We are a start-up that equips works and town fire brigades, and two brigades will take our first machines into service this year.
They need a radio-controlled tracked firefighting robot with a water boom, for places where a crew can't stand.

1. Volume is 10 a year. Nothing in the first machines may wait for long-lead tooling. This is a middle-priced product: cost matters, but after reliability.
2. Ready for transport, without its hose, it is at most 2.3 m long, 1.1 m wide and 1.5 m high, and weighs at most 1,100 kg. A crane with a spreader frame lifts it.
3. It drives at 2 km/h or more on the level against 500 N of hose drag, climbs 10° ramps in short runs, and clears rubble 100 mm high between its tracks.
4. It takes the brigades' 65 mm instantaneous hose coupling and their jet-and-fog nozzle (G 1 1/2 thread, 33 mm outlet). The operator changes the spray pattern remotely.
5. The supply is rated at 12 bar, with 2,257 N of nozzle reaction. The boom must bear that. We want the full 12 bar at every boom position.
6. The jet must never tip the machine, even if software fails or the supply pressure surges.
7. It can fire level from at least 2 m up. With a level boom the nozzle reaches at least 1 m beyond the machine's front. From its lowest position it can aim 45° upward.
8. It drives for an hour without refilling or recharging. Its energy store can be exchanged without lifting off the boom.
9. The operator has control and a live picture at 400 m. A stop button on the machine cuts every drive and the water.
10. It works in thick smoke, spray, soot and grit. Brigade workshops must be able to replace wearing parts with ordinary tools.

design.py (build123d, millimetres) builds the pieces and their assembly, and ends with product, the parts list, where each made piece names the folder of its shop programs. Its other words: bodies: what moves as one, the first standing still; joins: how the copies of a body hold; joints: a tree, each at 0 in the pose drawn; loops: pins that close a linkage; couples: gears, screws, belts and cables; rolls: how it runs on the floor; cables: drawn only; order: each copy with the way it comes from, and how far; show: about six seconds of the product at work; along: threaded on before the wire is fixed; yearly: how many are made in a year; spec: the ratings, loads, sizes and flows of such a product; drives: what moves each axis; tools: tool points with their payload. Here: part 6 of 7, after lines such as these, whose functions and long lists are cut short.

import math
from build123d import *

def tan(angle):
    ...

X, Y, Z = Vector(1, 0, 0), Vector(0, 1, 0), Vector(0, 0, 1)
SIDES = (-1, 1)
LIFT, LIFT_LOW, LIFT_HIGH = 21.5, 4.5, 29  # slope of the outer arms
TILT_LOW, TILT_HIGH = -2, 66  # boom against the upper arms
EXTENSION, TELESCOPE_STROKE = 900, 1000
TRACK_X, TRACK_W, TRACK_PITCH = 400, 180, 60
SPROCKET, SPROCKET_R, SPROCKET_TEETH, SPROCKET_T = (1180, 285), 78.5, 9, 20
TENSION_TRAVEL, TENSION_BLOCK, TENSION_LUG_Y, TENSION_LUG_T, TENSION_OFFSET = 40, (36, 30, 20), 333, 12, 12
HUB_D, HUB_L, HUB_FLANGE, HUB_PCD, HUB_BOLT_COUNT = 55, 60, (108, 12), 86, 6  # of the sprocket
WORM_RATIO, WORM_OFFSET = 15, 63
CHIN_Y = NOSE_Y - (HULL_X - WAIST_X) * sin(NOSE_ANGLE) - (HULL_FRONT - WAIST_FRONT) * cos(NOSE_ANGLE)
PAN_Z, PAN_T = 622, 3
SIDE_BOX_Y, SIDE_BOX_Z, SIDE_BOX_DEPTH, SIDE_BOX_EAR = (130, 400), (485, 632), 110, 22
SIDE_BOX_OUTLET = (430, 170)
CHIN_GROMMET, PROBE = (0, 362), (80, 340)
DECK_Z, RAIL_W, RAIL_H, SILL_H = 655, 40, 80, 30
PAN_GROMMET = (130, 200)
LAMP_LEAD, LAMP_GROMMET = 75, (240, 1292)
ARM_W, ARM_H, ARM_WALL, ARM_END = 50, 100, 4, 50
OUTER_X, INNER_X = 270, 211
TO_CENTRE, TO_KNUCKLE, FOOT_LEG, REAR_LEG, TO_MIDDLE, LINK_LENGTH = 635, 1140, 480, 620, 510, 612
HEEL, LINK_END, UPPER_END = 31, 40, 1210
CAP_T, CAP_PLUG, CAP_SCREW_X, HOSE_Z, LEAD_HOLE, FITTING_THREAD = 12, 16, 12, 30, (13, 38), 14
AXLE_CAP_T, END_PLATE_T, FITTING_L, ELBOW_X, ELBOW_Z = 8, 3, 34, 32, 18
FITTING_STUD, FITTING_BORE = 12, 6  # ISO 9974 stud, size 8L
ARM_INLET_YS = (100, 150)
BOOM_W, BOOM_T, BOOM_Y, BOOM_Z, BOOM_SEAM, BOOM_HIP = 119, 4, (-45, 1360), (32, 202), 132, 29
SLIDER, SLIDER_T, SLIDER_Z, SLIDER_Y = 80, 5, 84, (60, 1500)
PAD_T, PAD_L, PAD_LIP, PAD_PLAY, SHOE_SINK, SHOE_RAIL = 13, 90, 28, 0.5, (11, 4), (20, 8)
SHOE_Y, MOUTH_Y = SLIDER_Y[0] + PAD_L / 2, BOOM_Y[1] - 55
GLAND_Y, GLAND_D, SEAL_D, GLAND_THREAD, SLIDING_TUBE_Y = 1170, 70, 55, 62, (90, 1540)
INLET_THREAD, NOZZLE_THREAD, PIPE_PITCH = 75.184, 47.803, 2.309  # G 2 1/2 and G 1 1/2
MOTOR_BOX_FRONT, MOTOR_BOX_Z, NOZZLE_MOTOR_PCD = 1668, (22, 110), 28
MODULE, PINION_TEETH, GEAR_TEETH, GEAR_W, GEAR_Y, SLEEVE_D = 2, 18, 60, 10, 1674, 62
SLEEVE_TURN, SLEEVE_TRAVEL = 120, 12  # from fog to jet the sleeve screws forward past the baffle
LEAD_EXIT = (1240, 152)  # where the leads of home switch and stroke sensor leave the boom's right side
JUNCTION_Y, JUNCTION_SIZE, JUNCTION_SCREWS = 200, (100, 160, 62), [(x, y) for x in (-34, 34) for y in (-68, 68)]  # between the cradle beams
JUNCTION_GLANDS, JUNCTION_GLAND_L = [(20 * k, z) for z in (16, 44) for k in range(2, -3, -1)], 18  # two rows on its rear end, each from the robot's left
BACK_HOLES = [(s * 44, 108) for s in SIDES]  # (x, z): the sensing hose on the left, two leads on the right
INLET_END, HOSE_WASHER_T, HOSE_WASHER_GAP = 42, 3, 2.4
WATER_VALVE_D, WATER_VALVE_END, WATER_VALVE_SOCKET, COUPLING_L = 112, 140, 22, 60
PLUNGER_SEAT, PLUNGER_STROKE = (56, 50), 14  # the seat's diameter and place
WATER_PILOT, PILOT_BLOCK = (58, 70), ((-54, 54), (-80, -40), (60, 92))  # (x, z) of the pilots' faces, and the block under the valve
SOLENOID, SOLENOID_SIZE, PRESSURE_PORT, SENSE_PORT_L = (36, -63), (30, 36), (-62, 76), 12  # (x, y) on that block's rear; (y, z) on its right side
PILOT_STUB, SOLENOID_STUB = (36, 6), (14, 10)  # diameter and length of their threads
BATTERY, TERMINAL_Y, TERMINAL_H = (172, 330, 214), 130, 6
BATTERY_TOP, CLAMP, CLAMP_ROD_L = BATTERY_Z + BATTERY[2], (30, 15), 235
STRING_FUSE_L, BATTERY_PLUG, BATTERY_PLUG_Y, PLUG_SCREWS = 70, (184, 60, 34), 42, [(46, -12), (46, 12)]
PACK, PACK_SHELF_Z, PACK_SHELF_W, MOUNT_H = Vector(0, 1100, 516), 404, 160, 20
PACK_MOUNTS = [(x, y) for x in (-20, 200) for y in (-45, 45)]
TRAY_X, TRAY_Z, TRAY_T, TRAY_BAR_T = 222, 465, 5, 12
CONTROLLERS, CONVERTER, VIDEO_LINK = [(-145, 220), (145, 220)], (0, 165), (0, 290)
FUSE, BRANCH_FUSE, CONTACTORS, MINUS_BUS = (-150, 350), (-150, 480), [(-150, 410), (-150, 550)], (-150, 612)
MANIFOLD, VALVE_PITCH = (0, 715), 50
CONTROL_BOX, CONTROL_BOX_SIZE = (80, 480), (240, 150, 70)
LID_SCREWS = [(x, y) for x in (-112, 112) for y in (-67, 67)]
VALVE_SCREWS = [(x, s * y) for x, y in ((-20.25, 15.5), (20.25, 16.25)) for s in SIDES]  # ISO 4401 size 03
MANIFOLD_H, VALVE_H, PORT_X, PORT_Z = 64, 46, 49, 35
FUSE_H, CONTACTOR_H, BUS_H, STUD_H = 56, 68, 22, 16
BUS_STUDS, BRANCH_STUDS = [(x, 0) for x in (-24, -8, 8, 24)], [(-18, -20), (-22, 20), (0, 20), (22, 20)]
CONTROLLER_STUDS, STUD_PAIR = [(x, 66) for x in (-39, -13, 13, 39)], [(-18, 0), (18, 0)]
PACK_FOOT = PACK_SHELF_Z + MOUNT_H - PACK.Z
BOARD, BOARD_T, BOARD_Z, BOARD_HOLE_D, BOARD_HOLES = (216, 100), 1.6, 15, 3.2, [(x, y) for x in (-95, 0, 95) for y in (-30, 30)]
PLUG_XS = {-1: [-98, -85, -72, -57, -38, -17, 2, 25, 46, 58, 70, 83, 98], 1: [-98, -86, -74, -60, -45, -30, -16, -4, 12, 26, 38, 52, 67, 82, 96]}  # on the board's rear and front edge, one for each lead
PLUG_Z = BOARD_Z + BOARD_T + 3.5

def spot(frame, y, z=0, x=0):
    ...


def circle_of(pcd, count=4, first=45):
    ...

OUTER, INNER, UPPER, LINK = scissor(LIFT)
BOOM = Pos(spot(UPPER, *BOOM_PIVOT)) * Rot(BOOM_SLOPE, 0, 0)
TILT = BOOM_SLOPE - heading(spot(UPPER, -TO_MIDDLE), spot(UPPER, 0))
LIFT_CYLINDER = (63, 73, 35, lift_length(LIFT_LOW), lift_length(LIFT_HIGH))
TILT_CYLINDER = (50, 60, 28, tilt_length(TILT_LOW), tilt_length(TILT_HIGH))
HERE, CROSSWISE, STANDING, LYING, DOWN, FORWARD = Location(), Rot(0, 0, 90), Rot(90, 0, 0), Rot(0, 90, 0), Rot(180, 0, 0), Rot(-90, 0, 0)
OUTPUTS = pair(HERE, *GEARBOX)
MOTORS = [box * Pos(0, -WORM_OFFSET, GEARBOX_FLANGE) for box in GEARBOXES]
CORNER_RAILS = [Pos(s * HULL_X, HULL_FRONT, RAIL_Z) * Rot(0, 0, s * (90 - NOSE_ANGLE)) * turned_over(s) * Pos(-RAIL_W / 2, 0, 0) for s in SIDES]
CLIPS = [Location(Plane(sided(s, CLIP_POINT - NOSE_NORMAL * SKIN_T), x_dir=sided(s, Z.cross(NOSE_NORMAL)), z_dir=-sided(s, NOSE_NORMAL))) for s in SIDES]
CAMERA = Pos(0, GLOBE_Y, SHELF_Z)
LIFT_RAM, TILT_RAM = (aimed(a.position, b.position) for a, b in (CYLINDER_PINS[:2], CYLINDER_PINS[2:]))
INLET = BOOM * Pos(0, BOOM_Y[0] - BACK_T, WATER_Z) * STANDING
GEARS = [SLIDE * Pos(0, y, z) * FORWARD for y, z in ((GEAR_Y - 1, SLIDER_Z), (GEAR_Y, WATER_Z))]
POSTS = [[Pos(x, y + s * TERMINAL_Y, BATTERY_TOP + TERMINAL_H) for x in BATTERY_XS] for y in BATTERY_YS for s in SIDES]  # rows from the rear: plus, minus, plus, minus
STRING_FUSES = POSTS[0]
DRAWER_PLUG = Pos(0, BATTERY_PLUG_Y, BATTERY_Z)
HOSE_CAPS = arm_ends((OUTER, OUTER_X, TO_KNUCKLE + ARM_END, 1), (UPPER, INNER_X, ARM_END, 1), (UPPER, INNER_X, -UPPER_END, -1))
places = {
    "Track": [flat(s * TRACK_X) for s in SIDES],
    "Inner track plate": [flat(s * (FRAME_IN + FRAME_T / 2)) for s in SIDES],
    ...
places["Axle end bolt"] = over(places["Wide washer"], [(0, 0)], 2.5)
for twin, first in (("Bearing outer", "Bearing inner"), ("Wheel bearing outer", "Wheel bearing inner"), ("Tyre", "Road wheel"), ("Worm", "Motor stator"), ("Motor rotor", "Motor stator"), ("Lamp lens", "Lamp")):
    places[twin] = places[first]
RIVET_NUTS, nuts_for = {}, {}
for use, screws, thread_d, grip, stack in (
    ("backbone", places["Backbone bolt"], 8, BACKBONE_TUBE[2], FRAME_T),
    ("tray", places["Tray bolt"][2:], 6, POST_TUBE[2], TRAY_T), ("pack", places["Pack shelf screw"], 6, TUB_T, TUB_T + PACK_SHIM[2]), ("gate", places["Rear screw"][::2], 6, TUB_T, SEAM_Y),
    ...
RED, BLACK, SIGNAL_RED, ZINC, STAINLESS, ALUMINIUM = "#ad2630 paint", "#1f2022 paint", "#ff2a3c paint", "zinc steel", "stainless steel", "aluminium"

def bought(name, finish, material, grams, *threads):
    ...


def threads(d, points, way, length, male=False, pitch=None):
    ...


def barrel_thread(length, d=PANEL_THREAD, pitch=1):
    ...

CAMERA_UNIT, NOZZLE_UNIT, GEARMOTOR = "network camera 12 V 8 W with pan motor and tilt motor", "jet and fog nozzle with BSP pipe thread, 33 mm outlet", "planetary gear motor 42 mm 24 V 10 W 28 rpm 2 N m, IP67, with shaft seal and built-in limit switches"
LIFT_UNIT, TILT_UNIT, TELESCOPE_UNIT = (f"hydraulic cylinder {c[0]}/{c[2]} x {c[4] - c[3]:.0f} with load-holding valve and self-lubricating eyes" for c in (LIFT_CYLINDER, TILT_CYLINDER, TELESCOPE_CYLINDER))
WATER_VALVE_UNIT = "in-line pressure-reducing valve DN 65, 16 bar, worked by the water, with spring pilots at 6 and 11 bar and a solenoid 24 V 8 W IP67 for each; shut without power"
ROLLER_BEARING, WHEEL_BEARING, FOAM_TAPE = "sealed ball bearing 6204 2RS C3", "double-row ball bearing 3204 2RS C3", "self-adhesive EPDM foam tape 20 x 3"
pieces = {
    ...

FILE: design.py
    "Rail grommet": bought("rubber grommet 13 x 7", "black rubber", "rubber EPDM", 1),
    "Box grommet": bought("rubber grommet 30 x 24 for 2 mm", "black rubber", "rubber EPDM", 3),
    "Drain grommet": bought("rubber grommet 24 x 18 for 3 mm", "black rubber", "rubber EPDM", 2),
    "Floor grommet": bought("rubber grommet 24 x 18 for 4 mm", "black rubber", "rubber EPDM", 2),
    "Boom grommet": bought("rubber grommet 16 x 10 for 8 mm", "black rubber", "rubber EPDM", 2),
    "Roof grommet": bought("rubber grommet 16 x 10 for 4 mm", "black rubber", "rubber EPDM", 1),
    "Bilge valve": bought("duckbill drain valve for a 24 hole", "black rubber", "rubber EPDM", 4),
    "Sill seal": bought(f"{FOAM_TAPE}, 3.4 m", "black rubber", "foam", 30),
    **{f"{side} strap seal": bought(f"{FOAM_TAPE}, 0.25 m", "black rubber", "foam", 2) for side in ("Left", "Right")},
    "Loom clip": bought("cushioned P-clip 16", ZINC, "steel", 12),
    "Pane plug": bought("sealing plug 60 with pull tab", "clear", "silicone", 14),
    "Hose washer": bought("hose washer 74 x 63.5 x 3", "black rubber", "rubber EPDM", 4),
    "Hose fitting": bought("stud adaptor M14 x 1.5 with sealing ring, and swivel hose end DN 6", ZINC, "steel", 55, barrel_thread(FITTING_STUD, FITTING_THREAD, 1.5)),
    "Hose elbow": bought("adjustable stud elbow M14 x 1.5 with sealing ring, and swivel hose end DN 6", ZINC, "steel", 70, barrel_thread(FITTING_STUD, FITTING_THREAD, 1.5)),
    "Lift barrel": bought(LIFT_UNIT, RED, "steel", 6500),
    "Lift rod": bought(LIFT_UNIT, "chrome", "steel", 5000),
    "Tilt barrel": bought(TILT_UNIT, RED, "steel", 3800),
    "Tilt rod": bought(TILT_UNIT, "chrome", "steel", 2400),
    "Telescope barrel": bought(TELESCOPE_UNIT, RED, "steel", 9000),
    "Telescope rod": bought(TELESCOPE_UNIT, "chrome", "steel", 6000),
    "Water valve": bought(WATER_VALVE_UNIT, "#3a3d40 paint", "hard-anodised aluminium", 2600, threads(INLET_THREAD, [Z * 18], Z, INLET_END + HOSE_WASHER_GAP - 18, pitch=PIPE_PITCH),
                          threads(INLET_THREAD, [Z * WATER_VALVE_END], -Z, WATER_VALVE_SOCKET, pitch=PIPE_PITCH), threads(10, [(PILOT_BLOCK[0][1], *PRESSURE_PORT)], -X, 10, pitch=1),
                          *(threads(PILOT_STUB[0], [(s * WATER_PILOT[0], 0, WATER_PILOT[1])], -X * s, PILOT_STUB[1], pitch=1) for s in SIDES),
                          threads(SOLENOID_STUB[0], [(s * SOLENOID[0], SOLENOID[1], PILOT_BLOCK[2][1]) for s in SIDES], -Z, SOLENOID_STUB[1], pitch=1)),
    "Water valve plunger": bought(WATER_VALVE_UNIT, STAINLESS, "stainless steel", 200),
    "Water pilot": bought(WATER_VALVE_UNIT, STAINLESS, "stainless steel", 220, barrel_thread(*PILOT_STUB[::-1])),
    "Water solenoid": bought(WATER_VALVE_UNIT, "black plastic", "PBT-GF30", 150, barrel_thread(*SOLENOID_STUB[::-1])),
    "Tap elbow": bought("push-in elbow M6 for 6 mm hose, 20 bar", "nickel", "brass", 10, barrel_thread(6, 6)),
    "Coupling": bought("instantaneous fire coupling 65 male, with BSP pipe thread", ALUMINIUM, "aluminium", 330, barrel_thread(WATER_VALVE_SOCKET - HOSE_WASHER_GAP, INLET_THREAD, PIPE_PITCH)),
    "Rod seal": bought("U-ring rod seal 45 x 55 x 10", "blue rubber", "rubber EPDM", 8),
    "Wiper": bought("wiper seal 45 x 53", "black rubber", "rubber EPDM", 4),
    "Nozzle body": bought(NOZZLE_UNIT, ALUMINIUM, "aluminium", 520, threads(NOZZLE_THREAD, [Z * 20], Z, 18, pitch=PIPE_PITCH)),
    "Nozzle sleeve": bought(NOZZLE_UNIT, ALUMINIUM, "aluminium", 300),
    "Nozzle motor": bought(GEARMOTOR, "steel", "steel", 780, threads(3, circle_of(NOZZLE_MOTOR_PCD), -Z, 7)),
    "Nozzle motor shaft": bought(GEARMOTOR, "steel", "steel", 20),
    "Battery": bought("sealed lead-acid battery 12 V 100 Ah", "dark grey plastic", "ABS", 31000, threads(8, [(0, s * TERMINAL_Y, BATTERY[2] + TERMINAL_H) for s in SIDES], -Z, 14)),
    "String fuse": bought("battery terminal fuse 150 A, 58 V, insulated", "red plastic", "PA6", 70),
    "Terminal cover": bought("push-on battery terminal cover for M8", "black rubber", "rubber EPDM", 8),
    "Battery plug": bought("battery connector 350 A, two poles, 70 mm2", "red plastic", "PC", 650),
    "Power pack": bought("hydraulic power pack 24 V 2 kW, 5 L/min at 140 bar, with 5 L tank, filter and relief valve", "grey paint", "steel", 24000, threads(8, [(x, y, PACK_FOOT) for x, y in PACK_MOUNTS], Z, 14)),
    "Rubber mount": bought("rubber mount 30 x 20, M8", "black rubber", "rubber NR", 40, threads(8, [Z * 0], Z, 10), threads(8, [Z * MOUNT_H], Z, 12, True)),
    "Manifold": bought("three-station oil manifold ISO 4401 size 03 with side ports, flow controls and lowering valve", "blackened steel", "steel", 5200, threads(5, [(x, y + k * VALVE_PITCH, MANIFOLD_H) for k in (-1, 0, 1) for x, y in VALVE_SCREWS], -Z, 12)),
    "Valve": bought("4/3 solenoid valve ISO 4401 size 03, closed centre, 24 V 8 W", "#2f5f9f paint", "steel", 2000),
    "Motor controller": bought("reversing DC motor controller 24 V 150 A", ALUMINIUM, "aluminium", 1500),
    "Converter": bought("DC converter 24 V to 12 V 5 A with a spare terminal", ALUMINIUM, "aluminium", 280),
    "Video link": bought("wireless network bridge 12 V 6 W with two ports, one of which feeds a 12 V camera", "light grey plastic", "ABS", 220),
    "Fuse": bought("fuse block: 400 A main, 40 A charging, 10 A control", "black plastic", "PA6", 260),
    "Branch fuse": bought("fuse block: 150 A, 150 A and 125 A on one feed", "black plastic", "PA6", 320),
    "Contactor": bought("DC contactor 24 V 400 A", "black plastic", "PA6", 650),
    "Minus bus": bought("bus bar 500 A, four studs", "copper", "copper", 300),
    "Control box": bought("die-cast enclosure IP65 240 x 150 x 74 with membrane cable entries", "light grey paint", "aluminium", 800, threads(4, [(x, y, CONTROL_BOX_SIZE[2]) for x, y in LID_SCREWS], -Z, 12), threads(3, [(x, y, BOARD_Z) for x, y in BOARD_HOLES], -Z, 8)),
    "Control lid": bought("enclosure lid 240 x 150 with gasket", "light grey paint", "aluminium", 380),
}
for wet in ("Inlet screw", "Bracket screw", "Nozzle motor screw", "Nozzle pinion screw", "Nozzle gear screw", "Cover screw", "Lip screw", "Nose screw", "Latch screw", "Chin screw", "Clip screw", "Clip nut", "Wing screw",
            "Fan screw", "Fan nut", "Motor lid screw", "Junction box screw", "Globe screw", "Thermal camera screw"):
    pieces[wet].update(material="stainless steel", finish=STAINLESS)  # A2
pieces["Axle screw"]["finish"], pieces["Globe screw"]["finish"] = RED, SIGNAL_RED
pieces["Tension lug"]["threads"] = threads(10, [-Z * TENSION_LUG_T / 2], Z, TENSION_LUG_T)
pieces["Gland"]["threads"] = threads(GLAND_THREAD, [Z * 56], Z, 20, pitch=1.5)
pieces["Retainer"]["threads"] = threads(GLAND_THREAD, [Z * 59], Z, 18, True, 1.5)


def named(*items):
    """Copies: "Post" is all of that piece, "Post 1 2" are the first and the second."""
    found = []
    for item in items:
        name = " ".join(word for word in item.split() if not word.isdigit())
        found += [f"{name}-{k}" for k in [word for word in item.split() if word.isdigit()] or range(1, len(places.get(name, [HERE])) + 1)]
    return found


def numbers(first, count):
    return " ".join(str(first + k) for k in range(count))


def joined(kind, *pairs):
    """Pairs of lists of copies; the longer list is shared out evenly over the shorter."""
    found = []
    for a, b in ((named(a), named(b)) for a, b in pairs):
        count = max(len(a), len(b))
        found += [[a[k * len(a) // count], b[k * len(b) // count], kind] for k in range(count)]
    return found


SIDE_NAMES = ("left", "right")
HUB_NAMES = [f"{side} {roller}" for side in SIDE_NAMES for roller in ("rear roller", "middle roller", "front roller", "top roller")] + [f"{side} idler" for side in SIDE_NAMES]
WHEEL_NAMES = ["left outer wheel", "left inner wheel", "right inner wheel", "right outer wheel"]
HUBS = named("Roller", "Idler hub")

bodies = {
    "hull": named("Tub"),
    **{f"{side} track": named(*(f"{name} {k}" for name in ("Drive shaft", "Sprocket", "Sprocket key", "Chain wheel key", "Chain wheel", "V-ring", "Sprocket hub")), *(f"{name} {k} {k + 2}" for name in ("Shaft washer", "Shaft bolt", "Flange bearing ring", "Collar screw")),
                              f"Sprocket bolt {numbers(HUB_BOLT_COUNT * (k - 1) + 1, HUB_BOLT_COUNT)}") for k, side in enumerate(SIDE_NAMES, 1)},
    **{f"{side} gearbox output": named(f"Worm wheel {k}", f"Chain pinion {k}", f"Pinion screw {k}") for k, side in enumerate(SIDE_NAMES, 1)},
    **{f"{side} motor": named(f"Motor rotor {k}", f"Worm {k}") for k, side in enumerate(SIDE_NAMES, 1)},
    **{name: [HUBS[k], *named(f"Bearing outer {numbers(2 * k + 1, 2)}"), *(named(f"Idler {k - 7}") if k > 7 else [])] for k, name in enumerate(HUB_NAMES)},
    **{name: named(f"Road wheel {k}", f"Tyre {k}", f"Wheel bearing outer {k}", f"Wheel circlip {k}") for k, name in enumerate(WHEEL_NAMES, 1)},
    "outer arms": named("Outer arm", "Rear tube", "Base lug", "Arm grommet", "Bush boss 1 2", "Bush 1 2", "Pin boss 1 2 3 4", "End plate 1 2", "Hose cap 1 2", "Hose fitting 1 2 3 4 9 10 11 12", "End cap screw 9 10 11 12", "Scissor axle 1 2", "Thrust washer 3 4 7 8", "Cylinder pin 1", "Axle cap 1 2 3 4 11 12", "Axle screw 1 2 3 4 11 12"),
    "inner arms": named("Inner arm", "Rest pad", "Cross tube 1 2", "Torque tube 1", "Cross box", "Lift lug", "Bush boss 3 4 5 6", "Bush 3 4 5 6", "Pin boss 9 10", "End plate 3 4", "End cap 1 2", "Flush cap screw", "Foot axle", "Foot roller", "Foot circlip", "Thrust washer 13 14", "Bush 13 14", "Cylinder pin 2", "Axle cap 13 14", "Axle screw 13 14"),
    "short links": named("Short link", "Pin boss 5 6 7 8", "End plate 5 6", "End cap 3 4", "End cap screw 1 2 3 4", "Scissor axle 3 4", "Thrust washer 5 6 9 10", "Axle cap 5 6 7 8", "Axle screw 5 6 7 8"),
    "upper arms": named("Upper arm", "Cross tube 3 4", "Torque tube 2", "Head rod", "Head plate", "Head lug", "Ear", "Ear lid", "Rest post", "Rest bar", "Bush boss 7 8 9 10", "Bush 7 8 9 10", "Pin boss 11 12", "Hose cap 3 4 5 6", "Hose fitting 5 6 7 8", f"Hose fitting {numbers(13, 8)}", "Hose elbow", "Angle sensor 2", "Angle sensor screw 1 2", f"End cap screw {numbers(13, 8)}", "Boom axle", "Thrust washer 11 12", "Cylinder pin 3", "Axle cap 9 10 15 16", "Axle screw 9 10 15 16"),
    "lift barrel": named("Lift barrel"),
    "lift rod": named("Lift rod"),
    "tilt barrel": named("Tilt barrel"),
    "tilt rod": named("Tilt rod"),

    "outer boom": named("Boom channel", "Boom roof", "Shoe rail", "Back plate", "Hood", "Cradle beam", "Pivot tube", "Bush 11 12", "Tilt saddle", "Tilt lug", "End plate 7 8", "End cap 5 6", "End cap screw 5 6 7 8", "Cylinder pin 4", "Axle cap 17 18", "Axle screw 17 18", "Telescope barrel", "Base pin", "Wide washer 5 6", "Axle end bolt 5 6",
                        "Mouth pad", "Mouth plate", "Mouth plate screw", "Pad screw", "Fixed tube", "Inlet", "Inlet screw", "Coupling", "Hose washer", "Boom grommet", "Gland", "Guide ring", "Rod seal", "Retainer", "Wiper", "Stroke sensor", "Stroke sensor screw",
                        "Pad shim 3 4", "Cord tube", "Cord shoe", "Roof grommet", "Home switch", "Angle sensor 3", "Angle sensor screw 3 4", "Junction box", "Junction box screw",
                        "Water valve", "Water pilot", "Water solenoid", "Pressure sensor", "Tap collar", "Tap elbow"),
    "valve plunger": named("Water valve plunger"),
    "inner boom": named("Inner boom", "Shoe", "Pad shim 1 2", "Shoe screw", "Telescope rod", "Tip pin", "Wide washer 7 8", "Axle end bolt 7 8", "Sliding tube", "Nozzle adaptor", "Nozzle body", "Nozzle bracket", "Tube holder", "Bracket screw", "Motor box", "Nozzle motor", "Nozzle motor screw",
                        "Cord guide", "Lid bar", "Motor lid", "Motor lid screw"),
    "nozzle sleeve": named("Nozzle sleeve", "Nozzle gear", "Nozzle gear screw"),
    "nozzle pinion": named("Nozzle motor shaft", "Nozzle pinion", "Nozzle pinion screw"),
    "camera yoke": named("Camera yoke"),
    "camera head": named("Camera head"),
}

joins = [
    # MIG fillet and butt welds on painted steel, stitched on long sheet seams; TIG on stainless
    *joined("weld", ("Tub", "Cross beam"), ("Cross beam 1", "Inner track plate"), ("Cross beam 2", "Inner track plate"), ("Inner track plate", "Backbone"), ("Tension lug 2 3", "Inner track plate"), ("Tension lug 1 4", "Outer track plate"),
            ("Tub", "Post"), ("Tub", "Front post"), ("Tub", "Drive plate"), ("Tub", "Gearbox pad"), ("Battery stop", "Post"), ("Tray rail", "Post"), ("Bearer 2", "Post"), ("Bearer 3", "Front post"), ("Tub", "Chin"), ("Chin", "Nose slope"), ("Nose slope", "Nose band"),
            ("Tub", "Rear post"), ("Tray bar", "Rear post"), ("Bearer 1", "Rear post"), ("Bearer", f"Rail sleeve {numbers(9, 6)}"), ("Bearer 1", "Switch plate"), ("Tub", "Cover ledge"), ("Chin", "Wing bar"),
            ("Nose band", "Left nose strap"), ("Nose band", "Right nose strap"), ("Drawer", "Tail gate"), ("Drawer", "Drawer bar"),
            ("Drawer bar 2", "Drawer horn"), ("Drawer", "Drawer horn"), ("Tray bar", "Kicker"), ("Post", "Kicker"), ("Tub", "Gate bar"), ("Gate bar", "Hose eye"),
            ("Idler hub", "Idler"), ("Rear plate", "Panel"), ("Rear plate", "Aerial box"), ("Shelf", "Shelf rib")),
    # Well, sills and feet are seal-welded all round, so that the deck holds its water until it drains
    *joined("weld", ("Deck pan", "Well"), ("Deck pan", "Side sill"), ("Deck pan", "Rear sill"), ("Deck pan", "Corner sill"), ("Deck pan", "Nose sill"), ("Deck pan", "Deck foot"),
            ("Rear sill", "Side sill"), ("Side sill", "Corner sill"), ("Corner sill", "Nose sill"), ("Side sill", "Deck foot 1 3 5 2 4 6")),
    *joined("weld", ("Side sill", "Side rail"), ("Side rail", "Corner rail"), ("Corner rail", "Front rail"), ("Cross rail", "Side rail"), ("Rear rail", "Side rail"),
            ("Side rail", "Rail cap"), ("Side rail", f"Rail sleeve {numbers(1, 8)}"), ("Rear rail", "Hose guard"), ("Side rail", "Lifting loop"), ("Corner rail", "Lamp bracket")),
    *joined("weld", ("Outer arm", "Bush boss 1 2"), ("Outer arm", "Pin boss 1 3 2 4"), ("Outer arm", "End plate 1 2"), ("Outer arm", "Rear tube"), ("Rear tube", "Base lug"),
            ("Inner arm", "Bush boss 3 5 4 6"), ("Inner arm", "Pin boss 9 10"), ("Inner arm", "End plate 3 4"), ("Inner arm", "Rest pad"), ("Inner arm", "Cross tube 1"), ("Inner arm", "Cross tube 2"), ("Inner arm", "Torque tube 1"), ("Inner arm", "Cross box"), ("Torque tube 1", "Lift lug"), ("Cross box", "Lift lug"),
            ("Short link", "Pin boss 5 7 6 8"), ("Short link", "End plate 5 6"),
            ("Upper arm", "Bush boss 7 9 8 10"), ("Upper arm", "Cross tube 3"), ("Upper arm", "Cross tube 4"), ("Upper arm", "Torque tube 2"), ("Upper arm", "Head rod"), ("Upper arm", "Head plate"), ("Torque tube 2", "Head lug"), ("Head plate", "Head lug"), ("Upper arm", "Ear"), ("Ear", "Ear lid"), ("Ear", "Pin boss 11 12"), ("Cross tube 4", "Rest post"), ("Rest post", "Rest bar")),
    *joined("weld", ("Boom channel", "Boom roof"), ("Boom roof", "Shoe rail"), ("Boom channel", "Back plate"), ("Boom roof", "Back plate"), ("Back plate", "Hood"), ("Boom channel", "Cradle beam"), ("Cradle beam", "Pivot tube"), ("Cradle beam", "End plate 7 8"), ("Back plate", "Cord tube"),
            ("Boom channel", "Tilt saddle"), ("Cradle beam", "Tilt saddle"), ("Tilt saddle", "Tilt lug"),
            ("Inner boom", "Motor box"), ("Inner boom", "Cord guide"), ("Motor box", "Lid bar"), ("Fixed tube", "Tap collar"), ("Fixed tube", "Inlet"), ("Fixed tube", "Gland"), ("Sliding tube", "Nozzle adaptor"), ("Sliding tube", "Tube holder"), ("Nozzle bracket", "Tube holder")),
    *joined("press", ("Roller", f"Bearing outer {numbers(1, 16)}"), ("Idler hub", "Bearing outer 17 18 19 20"), ("Road wheel", "Wheel bearing outer"), ("Roller axle", "Bearing inner"), ("Wheel axle", "Wheel bearing inner"),
            ("Drive shaft", "V-ring"), ("Bush boss", f"Bush {numbers(1, 10)}"), ("Pivot tube", "Bush 11 12"), ("Foot roller", "Bush 13 14"), ("Retainer", "Wiper"), ("Terminal bolt", "Terminal cover")),
    *joined("solder", ("Cord tube", "Cord shoe")),  # silver solder
    *joined("press", ("Motor rotor", "Worm")),  # the motor's shaft slides on its key into the hollow worm
    *joined("glue", ("Globe ring", "Globe"), ("Road wheel", "Tyre"), ("Nozzle adaptor", "Nozzle body")),  # silicone sealant; polyurethane adhesive; locking thread sealant
    *joined("glue", ("Side sill", "Sill seal"), ("Left nose strap", "Left strap seal"), ("Right nose strap", "Right strap seal"), ("Switch plate", "Switch gasket"), ("Drawer", "Battery spacer")),  # self-adhesive
    *joined("crimp", *((host, nuts_for[use]) for use, host in (("backbone", "Backbone"), ("tray", "Tray rail"), ("pack", "Pack shelf"), ("gate", "Tail gate"), ("sill", "Rear sill"), ("shelf", "Chin"), ("covers", "Side sill"), ("nose", "Nose sill"),
            ("hatch", "Deck pan"), ("aerial", "Aerial box"), ("left latches", "Left cover"), ("right latches", "Right cover"), ("side box", "Left cover"), ("fittings", "Left cover"), ("panel", "Panel")))),  # rivet nuts are upset by a pulling tool
]


def joint(name, on, moves, point, axis=X, span=None, kind="hinge"):
    return {"name": name, "type": kind, "on": on, "moves": moves, "at": Vector(point), "axis": axis, **({"range": list(span)} if span else {})}


def ram_joints(name, on, frames, cylinder):
    base, eye = (frame.position for frame in frames)
    return [joint(f"{name} cylinder swing", on, f"{name} barrel", base), joint(f"{name} cylinder", f"{name} barrel", f"{name} rod", eye, (eye - base).normalized(), [end - (eye - base).length for end in cylinder[3:]], "slide")]


AHEAD, ABOVE = BOOM.y_axis.direction, BOOM.z_axis.direction
FOOT = spot(INNER, FOOT_LEG)
joints = [
    *(joint(f"{side} track", "hull", f"{side} track", (s * TRACK_X, *SPROCKET), -X) for s, side in zip(SIDES, SIDE_NAMES)),
    *(joint(f"{side} gearbox output", "hull", f"{side} gearbox output", place.position, -X) for place, side in zip(OUTPUTS, SIDE_NAMES)),
    *(joint(f"{side} motor", "hull", f"{side} motor", place.position, Z) for place, side in zip(MOTORS, SIDE_NAMES)),
    *(joint(name, "hull", name, place.position, -X) for name, place in zip(HUB_NAMES + WHEEL_NAMES, places["Roller axle"] + places["Road wheel"])),
    joint("lift", "hull", "outer arms", OUTER.position, X, (LIFT_LOW - LIFT, LIFT_HIGH - LIFT)),
    joint("centre pivot", "outer arms", "inner arms", INNER.position),
    joint("front knuckle", "outer arms", "upper arms", UPPER.position),
    joint("rear knuckle", "inner arms", "short links", LINK.position),
    *ram_joints("lift", "outer arms", LIFT_RAM, LIFT_CYLINDER),
    joint("boom tilt", "upper arms", "outer boom", BOOM.position, X, (TILT_LOW - TILT, TILT_HIGH - TILT)),
    *ram_joints("tilt", "upper arms", TILT_RAM, TILT_CYLINDER),
    joint("telescope", "outer boom", "inner boom", spot(BOOM, MOUTH_Y, SLIDER_Z), AHEAD, (-EXTENSION, TELESCOPE_STROKE - EXTENSION), "slide"),
    joint("water valve", "outer boom", "valve plunger", spot(INLET, 0, PLUNGER_SEAT[1] + PLUNGER_STROKE), AHEAD, (0, PLUNGER_STROKE), "slide"),
    {**joint("spray pattern", "inner boom", "nozzle sleeve", GEARS[1].position, AHEAD, (0, SLEEVE_TURN), "screw"), "pitch": SLEEVE_TRAVEL * 360 / SLEEVE_TURN},
    joint("nozzle pinion", "inner boom", "nozzle pinion", GEARS[0].position, AHEAD),
    joint("camera pan", "hull", "camera yoke", CAMERA.position, Z, (-170, 170)),
    joint("camera tilt", "camera yoke", "camera head", places["Camera head"][0].position, X, (-20, 90)),
]

couples = [
    *({"follows": f"{side} gearbox output", "drive": f"{side} track", "between": [f"Chain pinion-{k}", f"Chain wheel-{k}"], "belt": f"Chain-{k}"} for k, side in enumerate(SIDE_NAMES, 1)),
    *({"follows": f"{side} motor", "drive": f"{side} gearbox output", "ratio": WORM_RATIO, "between": [f"Worm-{k}", f"Worm wheel-{k}"], "unit": True} for k, side in enumerate(SIDE_NAMES, 1)),
    *({"follows": name, "drive": f"{name.split()[0]} track", "between": [wheel, f"Sprocket-{k}"], "belt": f"Track-{k}"} for name, wheel in zip(HUB_NAMES + WHEEL_NAMES, named("Roller", "Idler", "Tyre")) for k in [SIDE_NAMES.index(name.split()[0]) + 1]),
    {"follows": "nozzle pinion", "drive": "spray pattern", "ratio": -GEAR_TEETH / PINION_TEETH, "between": ["Nozzle pinion-1", "Nozzle gear-1"]},
]


def put(way, travel, *items):
    return {"put": [name for item in items for name in ([item] if item[0] == "@" else named(item))], "from": way, "travel": travel}


def riveted(*uses):
    return axial(20, *(nuts_for[use] for use in uses))


def first(*items):
    return {"put": named(*items)}


def led(path, *items):
    return {"put": put(Z, 0, *items)["put"], "path": path}


def axial(travel, *items, way=Z, then=()):
    """Copies that go in along an axis of their own: one step for each direction; then is the rest of their way out."""
    steps = {}
    for name in named(*items):
        piece, _, k = name.rpartition("-")
        direction = (Rot(*places[piece][int(k) - 1].orientation) * Pos(way)).position
        step = led([direction * travel, *then]) if then else put(direction, travel)
        steps.setdefault(tuple(round(v, 3) for v in direction), step)["put"].append(name)
    return list(steps.values())


def group(name, *steps):
    return {"group": name, "steps": [step for item in steps for step in (item if isinstance(item, list) else [item])]}


def outboard(travel, *items):
    """Left and right copies, each from its own side."""
    names = named(*items)
    return [{"put": some, "from": X * s, "travel": travel} for s in SIDES if (some := [name for name in names if places[name.rpartition("-")[0]][int(name.rpartition("-")[2]) - 1].position.X * s > 0])]


def hub_group(k):
    left, right = 2 * k + 1, 2 * k + 2
    spokes = [put(X, 70, f"Idler {k - 7}")] if k > 7 else []
    return group(HUB_NAMES[k], {"put": [HUBS[k]]}, spokes, put(-X, 30, f"Bearing inner {left}", f"Bearing outer {left}"), put(X, 110, f"Roller axle {k + 1}"), put(X, 30, f"Bearing inner {right}", f"Bearing outer {right}"), axial(15, f"Bearing shield {left} {right}"))


def arm_group(name, tube, k, bosses, lids, *more):
    """One arm with its bosses and end plate, welded."""
    s = SIDES[k - 1]
    return group(f"{name} {k}", first(f"{tube} {k}"), put(X * s, 70, *bosses), axial(20, *lids), *more)


def capped(*caps, then=()):
    """Axle caps with their screws."""
    which = " ".join(map(str, caps))
    return axial(20, f"Axle cap {which}", then=then) + axial(35, f"Axle screw {which}", then=then)


def hose_caps(*caps):
    """The hoses in the arm are drawn out and made up on the cap before it goes in."""
    return [step for k in caps for step in (group(f"hose cap {k}", first(f"Hose cap {k}"), axial(20, f"Hose fitting {2 * k + 7} {2 * k + 8}")), put(up(HOSE_CAPS[k - 1]), 60, f"@hose cap {k}"))]


def along(frame):
    return frame.y_axis.direction


def up(frame):
    return frame.z_axis.direction


OUT_OF_TUB, UNDER_HEAD = [-Y * 200, Z * 500], [-Z * 120, -Y * 900]
order = group(
    "robot",
    # Chassis weldment
    first("Tub"), put(-Z, 70, "Cross beam", "Gate bar"), put(-Z, 30, "Hose eye"),
    *(group(f"track frame {k}", first(f"Inner track plate {k}"), put(X * s, 110, f"Backbone {k}"), put(-X * s, 40, f"Tension lug {k + 1}")) for k, s in enumerate(SIDES, 1)), put(-X, 50, "@track frame 1"), put(X, 50, "@track frame 2"),
    put(Z, 260, "Drive plate"), put(Z, 260, "Gearbox pad"), put(Z, 260, "Rear post", "Post"), put(Z, 100, "Front post"), put(Z, 400, "Battery stop"), put(Z, 200, "Tray bar", "Tray rail"), put(Z, 200, "Kicker"), put(Z, 50, "Bearer"),
    put(Z, 50, f"Rail sleeve {numbers(9, 6)}"), put(-X, 20, "Switch plate"), outboard(20, "Cover ledge"), put(Y, 150, "Chin"), put(Y, 60, "Wing bar"), put(Y, 200, "Nose slope"), put(Z, 100, "Nose band"),
    put(-X, 120, "Left nose strap"), put(X, 120, "Right nose strap"), riveted("backbone", "tray", "shelf"), axial(15, "Floor grommet", "Bilge valve", "Chin screw"),
    axial(16, "Loom clip"), axial(15, "Clip screw"), axial(10, "Clip nut"), led([Z * 4, -Y * 800], "Runner"), axial(15, "Runner screw"),
    # Running gear
    axial(10, "Flange bearing 1 2", "Flange bearing ring 1 2", then=[Y * 600]),
    axial(100, "Flange bearing 3 4", "Flange bearing ring 3 4", then=OUT_OF_TUB), axial(32, "Flange bolt 1 4 6 7", then=[Z * 30, Y * 400]), axial(32, "Flange bolt 2 3 5 8", then=[-Z * 30, Y * 400]), axial(20, "Flange nut"),
    axial(90, "Flange washer", then=OUT_OF_TUB), axial(90, "Flange screw", then=OUT_OF_TUB), put(Z, 180, "V-ring"),
    axial(300, "Drive shaft"), axial(12, "Collar screw"), outboard(70, "Sprocket key"), outboard(70, "Sprocket hub"), outboard(70, "Sprocket"), axial(40, "Sprocket bolt"), axial(20, "Shaft washer 1 2"), axial(30, "Shaft bolt 1 2"),
    *(hub_group(k) for k in range(10)), put(-X, 120, *(f"@{name}" for name in HUB_NAMES if "left" in name)), put(X, 120, *(f"@{name}" for name in HUB_NAMES if "right" in name)), outboard(140, "Wheel axle"),
    *(group(f"outer plate {k}", first(f"Outer track plate {k}"), put(X * s, 40, f"Tension lug {3 * k - 2}")) for k, s in enumerate(SIDES, 1)), put(-X, 50, "@outer plate 1"), put(X, 50, "@outer plate 2"),
    axial(30, "Backbone bolt", "Roller bolt"), put(X, 30, "Tension block 2 4"), put(-X, 30, "Tension block 1 3"), axial(50, "Idler bolt"), axial(30, "Bearing spacer"),
    *(group(name, first(f"Road wheel {k}"), axial(40, f"Tyre {k}"), axial(35, f"Wheel bearing inner {k}", f"Wheel bearing outer {k}"), axial(15, f"Wheel circlip {k}")) for k, name in enumerate(WHEEL_NAMES, 1)),
    put(-X, 40, f"@{WHEEL_NAMES[0]}", f"@{WHEEL_NAMES[2]}"), put(X, 40, f"@{WHEEL_NAMES[1]}", f"@{WHEEL_NAMES[3]}"), axial(20, "Wide washer 1 2 3 4"), axial(36, "Axle end bolt 1 2 3 4", then=[Y * 500]),
    {"put": named("Track"), "in_place": "wound"},  # an endless track is levered over the slackened idler
    axial(20, "Tension nut"), axial(85, "Tension screw"),
    # Drives
    put(X, 45, "Chain wheel key 1"), put(-X, 45, "Chain wheel key 2"), axial(60, "Chain wheel", way=-Z, then=OUT_OF_TUB), axial(20, "Shaft washer 3 4", then=OUT_OF_TUB), axial(30, "Shaft bolt 3 4", then=OUT_OF_TUB),
    *(group(f"gearbox {k}", first(f"Gearbox {k}", f"Worm wheel {k}", f"Worm {k}"), put(X * s, 40, f"Chain pinion {k}"), axial(20, f"Pinion screw {k}")) for k, s in enumerate(SIDES, 1)),
    put(Z, 460, "@gearbox 1", "@gearbox 2"), *(axial(30, f"{name} {which}", then=[way, Z * 450]) for name in ("Gearbox washer", "Gearbox bolt") for which, way in (("1 3 5 7", -Y * 60), ("2 4 6 8", Y * 45))), {"put": named("Chain"), "in_place": "wound"},  # closed by its joining link
    *(put(Z, 320, f"Motor stator {k}", f"Motor rotor {k}", f"Motor brake {k}") for k in (1, 2)), axial(25, "Motor screw"),
    # Supply, hydraulics and controls
    group("power pack", first("Power pack"), put(-Z, 20, "Rubber mount"), put(-Z, 20, "Pack shelf"), axial(20, "Mount bolt"), riveted("pack")), put(Z, 300, "@power pack"), put(Z, 300, "Shelf shim"), axial(25, "Pack shelf screw"),
    led([-Y * 20, Z * 110, -Y * 40, Z * 300], "Fan"), axial(40, "Fan screw"), axial(10, "Fan nut"),
    axial(30, "Temperature probe"), axial(22, "Panel nut 5"), axial(15, "Grommet 6"), put(-X, 20, "Switch gasket"), axial(60, "Isolator", "Stop button"), axial(50, "Isolator nut", "Button nut"),
    group("tray", first("Tray"), put(Z, 100, "Motor controller", "Converter", "Video link", "Fuse", "Branch fuse", "Contactor", "Minus bus", "Manifold", "Control box", "Angle sensor 1"), axial(20, "Tray screw"), put(Z, 80, "Control board"), axial(70, "Board screw"), put(Z, 20, "Control lid"), axial(20, "Lid screw")),
    led([Z * 4, -Y * 850], "@tray"), axial(22, "Tray bolt 1 2", then=[-Y * 200]), axial(22, "Tray bolt 3 4", then=[Y * 45, Z * 200]), put(Z, 140, "Valve"), axial(60, "Valve screw"),
    # Deck weldment
    group("deck", first("Deck pan"), put(-Z, 20, "Well"), put(Z, 40, "Side sill"), put(Z, 40, "Rear sill", "Nose sill"), put(Z, 40, "Corner sill"), put(Z, 40, "Deck foot"), put(Z, 40, "Side rail"), put(Z, 90, "Cross rail", "Rear rail"), put(Z, 90, "Corner rail"), put(Z, 90, "Front rail"),
          put(-Y, 20, "Rail cap"), axial(50, f"Rail sleeve {numbers(1, 8)}"), put(Z, 40, "Hose guard"), outboard(20, "Lifting loop"), put(Y, 80, "Lamp bracket"), riveted("sill", "covers", "nose", "hatch"), axial(15, "Drain grommet"), put(-Z, 130, "Sill seal"),
          axial(130, "Vent", "Fold switch"), axial(20, "Vent screw", "Panel nut 8")),
    put(Z, 140, "@deck"), axial(15, "Grommet 1 2 3 4 5", "Rail grommet"), axial(120, "Deck screw"), axial(20, "Deck nut", "Nose screw"), put(Z, 20, "Hatch gasket"), put(Z, 20, "Hatch"), axial(20, "Hatch screw"),
    # Scissor: five weldments, pinned together with the cylinder
    *(arm_group("outer arm", "Outer arm", k, [f"Bush boss {k}", f"Pin boss {k} {k + 2}"], [f"End plate {k}"]) for k in (1, 2)),
    group("outer frame", first("Rear tube"), outboard(300, "Base lug"), put(-X, 30, "@outer arm 1"), put(X, 30, "@outer arm 2"), axial(60, "Bush 1 2"), *hose_caps(1, 2), axial(15, "End cap screw 9 10 11 12"), axial(20, "Hose fitting 1 2 3 4", "Arm grommet")),
    *(arm_group("inner arm", "Inner arm", k, [f"Bush boss {k + 2} {k + 4}", f"Pin boss {k + 8}"], [f"End plate {k + 2}", f"Rest pad {k}"]) for k in (1, 2)),
    group("inner frame", first("Torque tube 1"), outboard(250, "Lift lug"), put(along(INNER), 30, "Cross box"), put(-X, 30, "@inner arm 1"), put(X, 450, "Cross tube 1 2"), put(X, 30, "@inner arm 2"), axial(60, "Bush 3 4 5 6"), axial(30, "End cap 1 2"), axial(15, "Flush cap screw")),
    *(arm_group("upper arm", "Upper arm", k, [f"Bush boss {k + 6} {k + 8}"], [], put(up(UPPER), 30, f"Ear {k}"), axial(70, f"Pin boss {k + 10}"), axial(20, f"Ear lid {k}")) for k in (1, 2)),
    group("upper frame", first("Torque tube 2"), outboard(250, "Head lug"), put(-along(UPPER), 120, "Head plate"), put(-X, 30, "@upper arm 1"), put(X, 450, "Cross tube 3 4"), put(X, 30, "@upper arm 2"), put(X, 550, "Head rod"), axial(30, "Rest post"), axial(20, "Rest bar"),
          axial(60, "Bush 7 8 9 10"), *hose_caps(3, 4, 5, 6), axial(15, f"End cap screw {numbers(13, 8)}"), axial(20, "Hose fitting 5 6 7 8", "Hose elbow"), axial(100, "Angle sensor 2"), axial(100, "Angle sensor screw 1 2")),
    *(arm_group("short link", "Short link", k, [f"Pin boss {k + 4} {k + 6}"], [f"End plate {k + 4}"], axial(30, f"End cap {k + 2}"), axial(15, f"End cap screw {2 * k - 1} {2 * k}")) for k in (1, 2)),
    *(group(f"foot roller {k}", first(f"Foot roller {k}"), axial(60, f"Bush {k + 12}")) for k in (1, 2)),
    group("scissor", {"put": ["@outer frame"]}, put(Z, 400, "Lift barrel", "Lift rod"), put(X, 100, "Cylinder pin 1"), put(Y, 1200, "@inner frame"), put(X, 100, "Cylinder pin 2"), capped(11, 12, 13, 14), put(Z, 120, "Thrust washer 3 4"), put(X, 640, "Scissor axle 1"),
          put(Z, 200, "@upper frame"), put(Z, 120, "Thrust washer 7 8"), put(X, 640, "Scissor axle 2"), put(-X, 30, "@short link 1"), put(X, 30, "@short link 2"), put(Z, 120, "Thrust washer 5 6 9 10"), put(X, 640, "Scissor axle 3 4"), capped(*range(1, 9)),
          put(X, 700, "Rear axle", "Foot axle"), axial(45, "Thrust washer 1 2"), axial(45, "Pivot spacer"), outboard(40, "Pivot block"), axial(100, "Thrust washer 13 14"), put(-X, 95, "@foot roller 1"), put(X, 95, "@foot roller 2"), axial(10, "Foot circlip"), outboard(60, "Foot rail")),
    put(Z, 250, "@scissor"), axial(200, "Pivot bolt"), axial(25, "Pivot screw"), axial(65, "Foot rail screw 1 3", then=[-Y * 60, Z * 150]), axial(110, "Foot rail screw 2 4", then=[Z * 200]), axial(15, "Foot rail nut"),
    # Boom
    group("roof", first("Boom roof"), put(-ABOVE, 30, "Shoe rail")),
    group("cord tube", first("Cord tube"), put(AHEAD, 30, "Cord shoe")),
    group("water tube", first("Fixed tube"), put(-AHEAD, 300, "Tap collar"), axial(15, "Tap elbow"), put(-AHEAD, 20, "Inlet"), put(AHEAD, 20, "Gland"), put(AHEAD, 90, "Guide ring 1"), put(AHEAD, 70, "Rod seal"), put(AHEAD, 60, "Guide ring 2"), put(AHEAD, 40, "Retainer"), put(AHEAD, 15, "Wiper")),
    group("slider", first("Inner boom"), put(-AHEAD, 1480, "Cord guide"), put(AHEAD, 120, "Motor box"), put(-ABOVE, 30, "Lid bar"), outboard(20, "Pad shim 1 2"), outboard(20, "Shoe"), axial(25, "Shoe screw"), led([-AHEAD * 46, -ABOVE * 100], "Nozzle motor", "Nozzle motor shaft"), axial(12, "Nozzle motor screw"),
          put(-ABOVE, 40, "Motor lid"), axial(15, "Motor lid screw")),
    group("nozzle tube", first("Sliding tube"), put(AHEAD, 110, "Tube holder"), put(AHEAD, 20, "Nozzle adaptor"), put(ABOVE, 110, "Nozzle bracket")),
    group("boom", first("Boom channel"), put(ABOVE, 30, "@roof"), put(-AHEAD, 20, "Back plate"), put(AHEAD, 1440, "@cord tube"), put(ABOVE, 70, "Hood"), put(-ABOVE, 30, "Tilt saddle"), put(-ABOVE, 30, "Tilt lug"), outboard(30, "Cradle beam"), put(X, 420, "Pivot tube"), axial(20, "End plate 7 8"),
          axial(60, "Bush 11 12"), axial(30, "End cap 5 6"), axial(15, "End cap screw 5 6 7 8"), put(-AHEAD, 1400, "@water tube"), axial(20, "Inlet screw", "Boom grommet", "Roof grommet"), axial(100, "Angle sensor 3"), put(-ABOVE, 100, "Junction box"), axial(100, "Angle sensor screw 3 4", "Junction box screw"),
          put(-AHEAD, 120, "Hose washer 1"), put(-AHEAD, 140, "Water valve", "Water valve plunger", "Water pilot", "Water solenoid"), put(X, 30, "Pressure sensor"), put(-AHEAD, 60, "Hose washer 2"), put(-AHEAD, 60, "Coupling"),
          put(AHEAD, 1480, "Telescope barrel", "Telescope rod"), put(-X, 130, "Base pin"), put(AHEAD, 1450, "@slider"), put(-X, 90, "Tip pin"), axial(20, "Wide washer 5 6 7 8"), axial(25, "Axle end bolt 5 6 7 8"),
          *(led([AHEAD * 110, X * s * 40], f"Mouth pad {k}") for k, s in enumerate(SIDES, 1)), put(AHEAD, 110, "Pad shim 3 4"), put(-X, 20, "Mouth plate"), put(X, 20, "Home switch"), axial(60, "Mouth plate screw", "Pad screw"), put(-ABOVE, 20, "Stroke sensor"), axial(55, "Stroke sensor screw"),
          put(AHEAD, 1650, "@nozzle tube"), axial(15, "Bracket screw"), put(AHEAD, 250, "Nozzle body", "Nozzle sleeve"), put(AHEAD, 50, "Nozzle pinion"), put(AHEAD, 100, "Nozzle gear"), axial(15, "Nozzle pinion screw", "Nozzle gear screw")),
    put(ABOVE, 250, "@boom"), put(ABOVE, 120, "Thrust washer 11 12"), put(X, 530, "Boom axle"), capped(9, 10), put(along(TILT_RAM[0]), 80, "Tilt barrel", "Tilt rod"), axial(95, "Cylinder pin 3 4", then=UNDER_HEAD), capped(15, 16, 17, 18, then=UNDER_HEAD),
    # Batteries: the drawer goes in from a pallet truck, and the stop screws follow it
    group("drawer", first("Drawer"), put(-Y, 60, "Tail gate"), put(Z, 60, "Drawer bar"), put(Z, 60, "Drawer horn"), riveted("gate"), axial(45, "Collision sensor 3 4"), axial(40, "Panel nut 3 4"), put(Z, 120, "Battery plug"), axial(45, "Plug screw"),
          put(Z, 260, "Battery spacer"), put(Z, 260, "Battery"), put(Z, 240, "Clamp rod"), put(Z, 40, "Battery clamp"), put(Z, 20, "Clamp nut"), put(Z, 30, "String fuse"), put(Z, 20, "Terminal bolt"), put(Z, 30, "Terminal cover")),
    put(-Y, 850, "@drawer"), axial(10, "Gate washer"), axial(25, "Gate bolt"), *(axial(40, f"Drawer stop {k}", then=[X * s * 160]) for k, s in enumerate(SIDES, 1)),
    # Skin
    group("left cover", first("Left cover"), riveted("left latches", "side box", "fittings"), axial(60, "Receiver", "Hull plug"), axial(15, "Fitting screw"), axial(45, "Panel nut 6"), put(-X, 120, "Side box"), axial(12, "Side box screw", "Box grommet")),
    put(-X, 120, "Left strap seal"), put(X, 120, "Right strap seal"), put(-X, 240, "@left cover"), group("right cover", first("Right cover"), riveted("right latches")), put(X, 240, "@right cover"),
    axial(20, "Cover screw", "Lip screw"), led([-Z * 14, -X * 40], "Latch 1 2"), led([-Z * 14, X * 40], "Latch 3 4"), axial(12, "Latch screw"),
    group("rear plate", first("Rear plate"), put(Y, 20, "Panel"), put(-Y, 20, "Aerial box"), riveted("aerial", "panel"), axial(15, "Aerial", "Grommet 7"), axial(60, "Meter", "Pilot lamp", "Charging socket"), axial(45, "Panel screw"), axial(20, "Panel nut 7"), put(-Y, 20, "Pane gasket"), put(-Y, 20, "Pane"), axial(15, "Pane screw", "Pane plug")),
    put(-Y, 40, "Rear gasket"), put(-Y, 80, "@rear plate"), axial(25, "Rear screw"),
    group("shelf", first("Shelf"), put(-Z, 150, "Shelf rib"), axial(15, "Grommet 8 9"), put(Z, 20, "Globe ring"), put(Z, 50, "Camera base", "Camera yoke", "Camera head"), axial(15, "Ring screw", "Camera screw"), put(Z, 180, "Globe"), axial(25, "Globe screw"), axial(45, "Collision sensor 1 2"), axial(40, "Panel nut 1 2")),
    put(Y, 150, "@shelf"), axial(20, "Shelf bolt"), axial(15, "Wing screw"), put(Z, 20, "Tread plate"), axial(15, "Tread screw"), put(Z, 40, "Thermal camera"), axial(15, "Thermal camera screw"), *(put(Y, 70, f"Lamp {k}", f"Lamp lens {k}") for k in (1, 2)), axial(20, "Lamp bolt"),
)["steps"]


def cable(d, finish, *route, bend=4):
    """The route lists corners, and the name of a body where the cable passes on to it; corners are rounded to bend diameters."""
    body, bodies_at, corners = "hull", [], []
    for item in route:
        if isinstance(item, str):
            body = item
        else:
            bodies_at, corners = [*bodies_at, body], [*corners, Vector(item)]
    legs = [b - a for a, b in zip(corners, corners[1:])]
    ways = [leg.normalized() for leg in legs]
    turns = [0, *(tan(a.get_angle(b) / 2) for a, b in zip(ways, ways[1:])), 0]
    points = [[bodies_at[0], corners[0], ways[0]]]
    for k in range(1, len(legs)):
        setback = turns[k] * min(bend * d, *(0.98 * legs[n].length / (turns[n] + turns[n + 1] + 1e-9) for n in (k - 1, k)))
        if turns[k] > 0.3:
            middle = corners[k] + (ways[k] - ways[k - 1]).normalized() * (setback / turns[k] * (math.hypot(1, turns[k]) - 1))
            arc = [(corners[k] - ways[k - 1] * setback, ways[k - 1]), (middle, (ways[k - 1] + ways[k]).normalized()), (corners[k] + ways[k] * setback, ways[k])]
        else:
            arc = [(corners[k] - ways[k - 1] * setback, ways[k - 1]), (corners[k] + ways[k] * setback, ways[k])] if setback > 0.01 else [(corners[k], ways[k])]
        points += [[bodies_at[k], *point] for point in arc]
    return {"d": d, "finish": finish, "through": [*points, [bodies_at[-1], corners[-1], ways[-1]]]}


def level(point, z):
    return Vector(point.X, point.Y, z)


def hop(a, b, z, *corners):
    """Up from a, across at height z by way of corners (x, y), and down to b."""
    return [a, level(a, z), *((x, y, z) for x, y in corners), level(b, z), b]


def on_tray(unit, x, y, z):
    return Vector(unit[0] + x, unit[1] + y, TRAY_Z + z)


def plug(row, k, run, z=None):
    """From a plug on the board's rear (-1) or front (1) edge out through the box, then up to z."""
    start, turn = (on_tray(CONTROL_BOX, PLUG_XS[row][k], row * y, PLUG_Z) for y in (BOARD[1] / 2 - 1, CONTROL_BOX_SIZE[1] / 2 + run))
    return [start, turn, level(turn, z)] if z else [start, turn]


def behind(place, depth, run=25):
    """The last two corners of a lead that meets the back of a fitting."""
    return [spot(place, 0, -depth - run), spot(place, 0, -depth)]


def into_arm(s, x, z, inlet, inset):
    """Through the deck and into the outer arm of side s, to (x, z) in its tube."""
    y, entry, deck = ARM_INLET_YS[inlet], z / 6 if x else -z / 10, Vector(s * PAN_GROMMET[0], PAN_GROMMET[1], PAN_Z) + inset
    return [level(deck, OIL_Z), level(deck, 660), "outer arms", *(spot(OUTER, y, entry, s * dx) for dx in (OUTER_X - 110, OUTER_X + 13)), spot(OUTER, y + 70, entry, s * (OUTER_X + 13)), spot(OUTER, 400, z, s * OUTER_X + x)]


def knuckle_loop(s, x, z):
    """The corners of a loop between the front caps of an outer and an upper arm."""
    outer, upper = (frame * Pos(s * middle + x, 0, z) for frame, middle in ((OUTER, OUTER_X), (UPPER, INNER_X)))
    return [spot(outer, TO_KNUCKLE + KNUCKLE_LOOP[0]), spot(outer, TO_KNUCKLE + KNUCKLE_LOOP[1], 70), "upper arms", spot(upper, KNUCKLE_LOOP[1], 10), spot(upper, KNUCKLE_LOOP[0])]


def port(s, row, z, x=PORT_X):
    return on_tray(MANIFOLD, s * x, row * VALVE_PITCH, z)


def oil_to_head(k, s, row, height):
    """The three hoses of one line: from a manifold port to the outer arm's cap, round the knuckle, and along the upper arm to an elbow's cap."""
    e, ferrule = 1 - 2 * k, ARM_END + CAP_T + FITTING_L
    z, lane, inside = e * HOSE_Z, port(s, row, height, PAN_GROMMET[0] + 5.5 * e), CAP_PLUG + FITTING_L
    return [
        cable(10, HOSE, port(s, row, height), lane, level(lane, OIL_Z), *into_arm(s, 0, z, k, X * s * 5.5 * e), spot(OUTER, TO_KNUCKLE + ARM_END - inside, z, s * OUTER_X), bend=3.4),
        cable(10, HOSE, "outer arms", spot(OUTER, TO_KNUCKLE + ferrule, z, s * OUTER_X), *knuckle_loop(s, 0, z), spot(UPPER, ferrule, z, s * INNER_X), bend=8),
        cable(10, HOSE, "upper arms", *(spot(UPPER, y, z, s * INNER_X) for y in (ARM_END - inside, inside - UPPER_END))),
    ]


def from_elbow(k, run):
    return ["upper arms", *(spot(places["Hose elbow"][k], 0, ELBOW_Z, x) for x in (ELBOW_X, ELBOW_X + run))]


def lead_to_head(s):
    x, z = LEAD_HOLE
    return [(s * PAN_GROMMET[0], 330, OIL_Z + 14), *into_arm(s, x, z, 0, Y * 8), *knuckle_loop(s, x, z), spot(UPPER, -600, z, s * INNER_X + x), *(spot(UPPER, y, -s * z, s * (INNER_X + x)) for y in (-1050, -UPPER_END - 70))]


def in_boom(*points):
    return ["outer boom", *(spot(BOOM, y, z, x) for x, y, z in points)]


# Supply: three strings of two 12 V 100 Ah batteries give 24 V, each through a 150 A fuse on its plus post and 25 mm2 links. From there 70 mm2 leads to the drawer's
#   plug, the isolator (500 A), the main fuse (400 A), the main contactor (400 A) and the minus bus (500 A). The charging socket has 40 A in the main fuse's block.
#   24 V power rail, 202 A rated and 390 A peak, through the branch fuses on 25 mm2: 150 A for each of two controllers of 150 A, each to its track motor
#     (46 A, 140 A peak) on 16 mm2; 125 A for the pump contactor and the power pack (110 A).
#   24 V control rail, 10 A fuse: control board, where each feed has a resettable fuse and each lead a plug and an entry of its own. Its switches work both contactors,
#     six valve coils (0.33 A), both brakes (1 A), the lamps (0.4 A each) and the water valve's two solenoids (0.33 A each); its bridge works the nozzle motor (0.4 A).
#     The fan (0.25 A) runs while the isolator is on; the vents need no power. The fold switch's output alone feeds the solenoid of the 11 bar pilot.
#     Two leads go up the arms to the junction box under the boom, where each unit has its own gland: five cores on the left for nozzle motor and solenoids,
#     seven on the right for the angles of upper arm and boom, the water pressure, the stroke and the home switch.
#     The board reads the hull's angle and the probe; one serial line addresses both controllers; it feeds meter and pilot lamp;
#     it reads four collision sensors, whose switching outputs share an input for the front pair and one for the rear pair
#   12 V rail, 5 A, from the converter: video link, which feeds the thermal camera; camera with its two motors; radio modem, by way of the board.
#   The stop button breaks the supply of contactor coils, valve coils, brakes, nozzle motor and solenoids: the power rail drops, the brakes close and the water shuts.
#     Its second contact breaks the camera's 12 V feed, which runs there and back in the board's leads and leaves from the converter's spare terminal.
# Oil: power pack to manifold; one valve each for lift, telescope (left arms) and tilt (right arms). Water: the fire hose on the coupling; the strap that ties it to the hose eye is not drawn. The deck drains through its well.
# Air: the fan draws it in through the chin, over the motors and the batteries, and out through the vents in the deck.
# The leads to the left cover, the rear plate and the tail gate have plugs and slack to set these aside. Plugs, lugs and the bolts of the tray's studs are not drawn
# Looms are tied every 200, and the hull's grommets and deck bolts are sealed; ties and sealant are not drawn
PLUS, MINUS, LEAD, HOSE, MAIN_D, LINK_D = "red rubber", "black rubber", "dark grey rubber", "#c9ccd0 rubber", 15, 9
KNUCKLE_LOOP, OIL_Z, LANE = (140, 250), 572, 300  # where the knuckle's loops leave their line and turn back; the hoses' height in the hull; looms run outside the posts
TERMINALS = [[post.position + Z for post in row] for row in POSTS]
STRINGS = [spot(fuse, -STRING_FUSE_L, 4) for fuse in STRING_FUSES]
DRAWER_PLUS, DRAWER_MINUS, HULL_PLUS, HULL_MINUS = (spot(DRAWER_PLUG, y, BATTERY_PLUG[2] / 2, s * BATTERY_PLUG[0] / 2) for s in SIDES[::-1] for y in (-14, 14))
FUSE_IN, FUSE_OUT = (on_tray(FUSE, x, y, FUSE_H + STUD_H) for x, y in STUD_PAIR)
BRANCH_IN, *BRANCHES = (on_tray(BRANCH_FUSE, x, y, FUSE_H + STUD_H) for x, y in BRANCH_STUDS)
MAIN_OUT, MAIN_IN, PUMP_OUT, PUMP_IN = (on_tray(unit, x, y, CONTACTOR_H + STUD_H) for unit in CONTACTORS for x, y in STUD_PAIR)
BUS = [on_tray(MINUS_BUS, x, y, BUS_H + STUD_H) for x, y in BUS_STUDS]
STUDS = [[on_tray(unit, -s * x, y, 64) for x, y in CONTROLLER_STUDS] for unit, s in zip(CONTROLLERS, SIDES)]
PUMP_PLUS, PUMP_MINUS = (PACK + (-170, -70, z) for z in (16, -16))
ISOLATOR_IN, ISOLATOR_OUT = (spot(places["Isolator"][0], 0, -44, x) for x in (-10, 10))
SOCKET_BACK = [spot(places["Charging socket"][0], y, -14) for y in (-6, 6)]
BRAKES = [spot(brake, -57, 6) for brake in places["Motor brake"]]
CHIN_HOLE = Vector(CHIN_GROMMET[0], CHIN_Y, CHIN_GROMMET[1])
OUTLET = Vector(-SIDE_BOX_OUTLET[0], SIDE_BOX_OUTLET[1], SIDE_BOX_Z[0])
SHOE_RAIL_TOP, GLAND_TIPS = BOOM_SEAM + SHOE_RAIL[1], [(-x, JUNCTION_Y - JUNCTION_SIZE[1] / 2 - JUNCTION_GLAND_L, BOOM_Z[0] - z) for x, z in JUNCTION_GLANDS]


def from_junction(k, *points):
    """Out of a gland and rearward close under the pivot tube, where the head of the upper arms cannot pinch it; then by way of points in the boom."""
    x, y, z = GLAND_TIPS[k]
    lane = -26 if z > 0 else -36
    return in_boom((x, y, z), (x, y - 16, z), (x, 40, lane), (x, lane, lane), *points)


def along_boom(k, x, e):
    """From the junction box in at the back plate, along the right shoe rail and out through the roof's side; e is -1 for the lower lead of the two."""
    lift, (hole_x, hole_z) = 2.2 * e, BACK_HOLES[1]
    return from_junction(k, (x, -72, 30), *((hole_x + lift, y, hole_z) for y in (-72, -20)), *((46 + lift, y, SHOE_RAIL_TOP + 3) for y in (25, LEAD_EXIT[0] - 120)),
                         (39, LEAD_EXIT[0] - 40, LEAD_EXIT[1] + lift), (39, LEAD_EXIT[0], LEAD_EXIT[1] + lift), (80 + lift, LEAD_EXIT[0], LEAD_EXIT[1] + lift))


def to_solenoid(k, coil):
    tip, turn = (spot(coil, -SOLENOID_SIZE[0] / 2 - y, SOLENOID_SIZE[1] / 2) for y in (10, 36))
    x = math.copysign(SOLENOID[0], tip.X)
    return [*from_junction(k, (x, -70, 14), (x, -100, 48)), turn, tip]


def over_clamp(a, b):
    """A link between two posts, over the clamp between them."""
    top = Z * (BATTERY_TOP + CLAMP[1] + LINK_D / 2 + 0.5 - a.Z)
    return [a + X * 9, a + X * 24, a + X * 66 + top, b - X * 66 + top, b - X * 24, b - X * 9]


def to_gate(k):
    """Down the right lane to the tail gate."""
    return [*plug(-1, 11 + k, 36 - 7 * k), (200, 369 + 7 * k, 502), (LANE - 15 + 7 * k, 369 + 7 * k, 502), (LANE - 15 + 7 * k, 50, 400)]


def to_clip(s, x, lane_z):
    """Forward outside the posts, and down through the clip on the chin."""
    eye = spot(CLIPS[s > 0], 0, 11, 22 + x)
    return [(s * LANE, 640, lane_z), (s * LANE, 1250, lane_z), level(eye, 470), level(eye, 390)]


def through_chin(s, x, z, lane_z):
    return [*to_clip(s, math.copysign(5, x), lane_z), CHIN_HOLE + (x, -35, z), CHIN_HOLE + (x, 45, z)]


def to_lamp(s):
    hole = CORNER_RAILS[s > 0] * Pos(RAIL_W / 2, LAMP_LEAD, 0)
    grommet = Vector(s * LAMP_GROMMET[0], LAMP_GROMMET[1], 0)
    return [(s * (LANE - 10), 620, 574), (s * (LANE - 10), 1255, 574), level(grommet, 574), level(grommet, 665), spot(hole, 0, 0, -66), spot(hole, 0, 0, 30)]


cables = [
    # Power, on the drawer
    *(cable(LINK_D, PLUS, a + Y * 9, b - Y * 9) for a, b in zip(TERMINALS[1], TERMINALS[2])),
    *(cable(LINK_D, PLUS, a + (6, 5, 0), b + (-6, 5, 0)) for a, b in zip(STRINGS, STRINGS[1:])),
    *(cable(LINK_D, MINUS, *over_clamp(a, b)) for a, b in zip(TERMINALS[3], TERMINALS[3][1:])),
    cable(MAIN_D, PLUS, STRINGS[1], STRINGS[1] + (0, -40, -30), DRAWER_PLUS + (-82, -4, 110), DRAWER_PLUS + (60, 0, 90), DRAWER_PLUS + X * 60, DRAWER_PLUS, bend=3.2),

    cable(MAIN_D, MINUS, *(TERMINALS[3][1] + (x, y, 1.2) for x, y in ((0, -9), (0, -40), (42, -110))), (42, 50, BATTERY_TOP + 8), (50, DRAWER_MINUS.Y, 320), DRAWER_MINUS + (76, 0, 90), DRAWER_MINUS + X * 76, DRAWER_MINUS, bend=3.2),
    # Power, in the hull
    cable(MAIN_D, PLUS, HULL_PLUS, HULL_PLUS - X * 55, (-150, 24, 380), (-316, 24, 440), (-316, 24, 520), ISOLATOR_IN, bend=3.2),
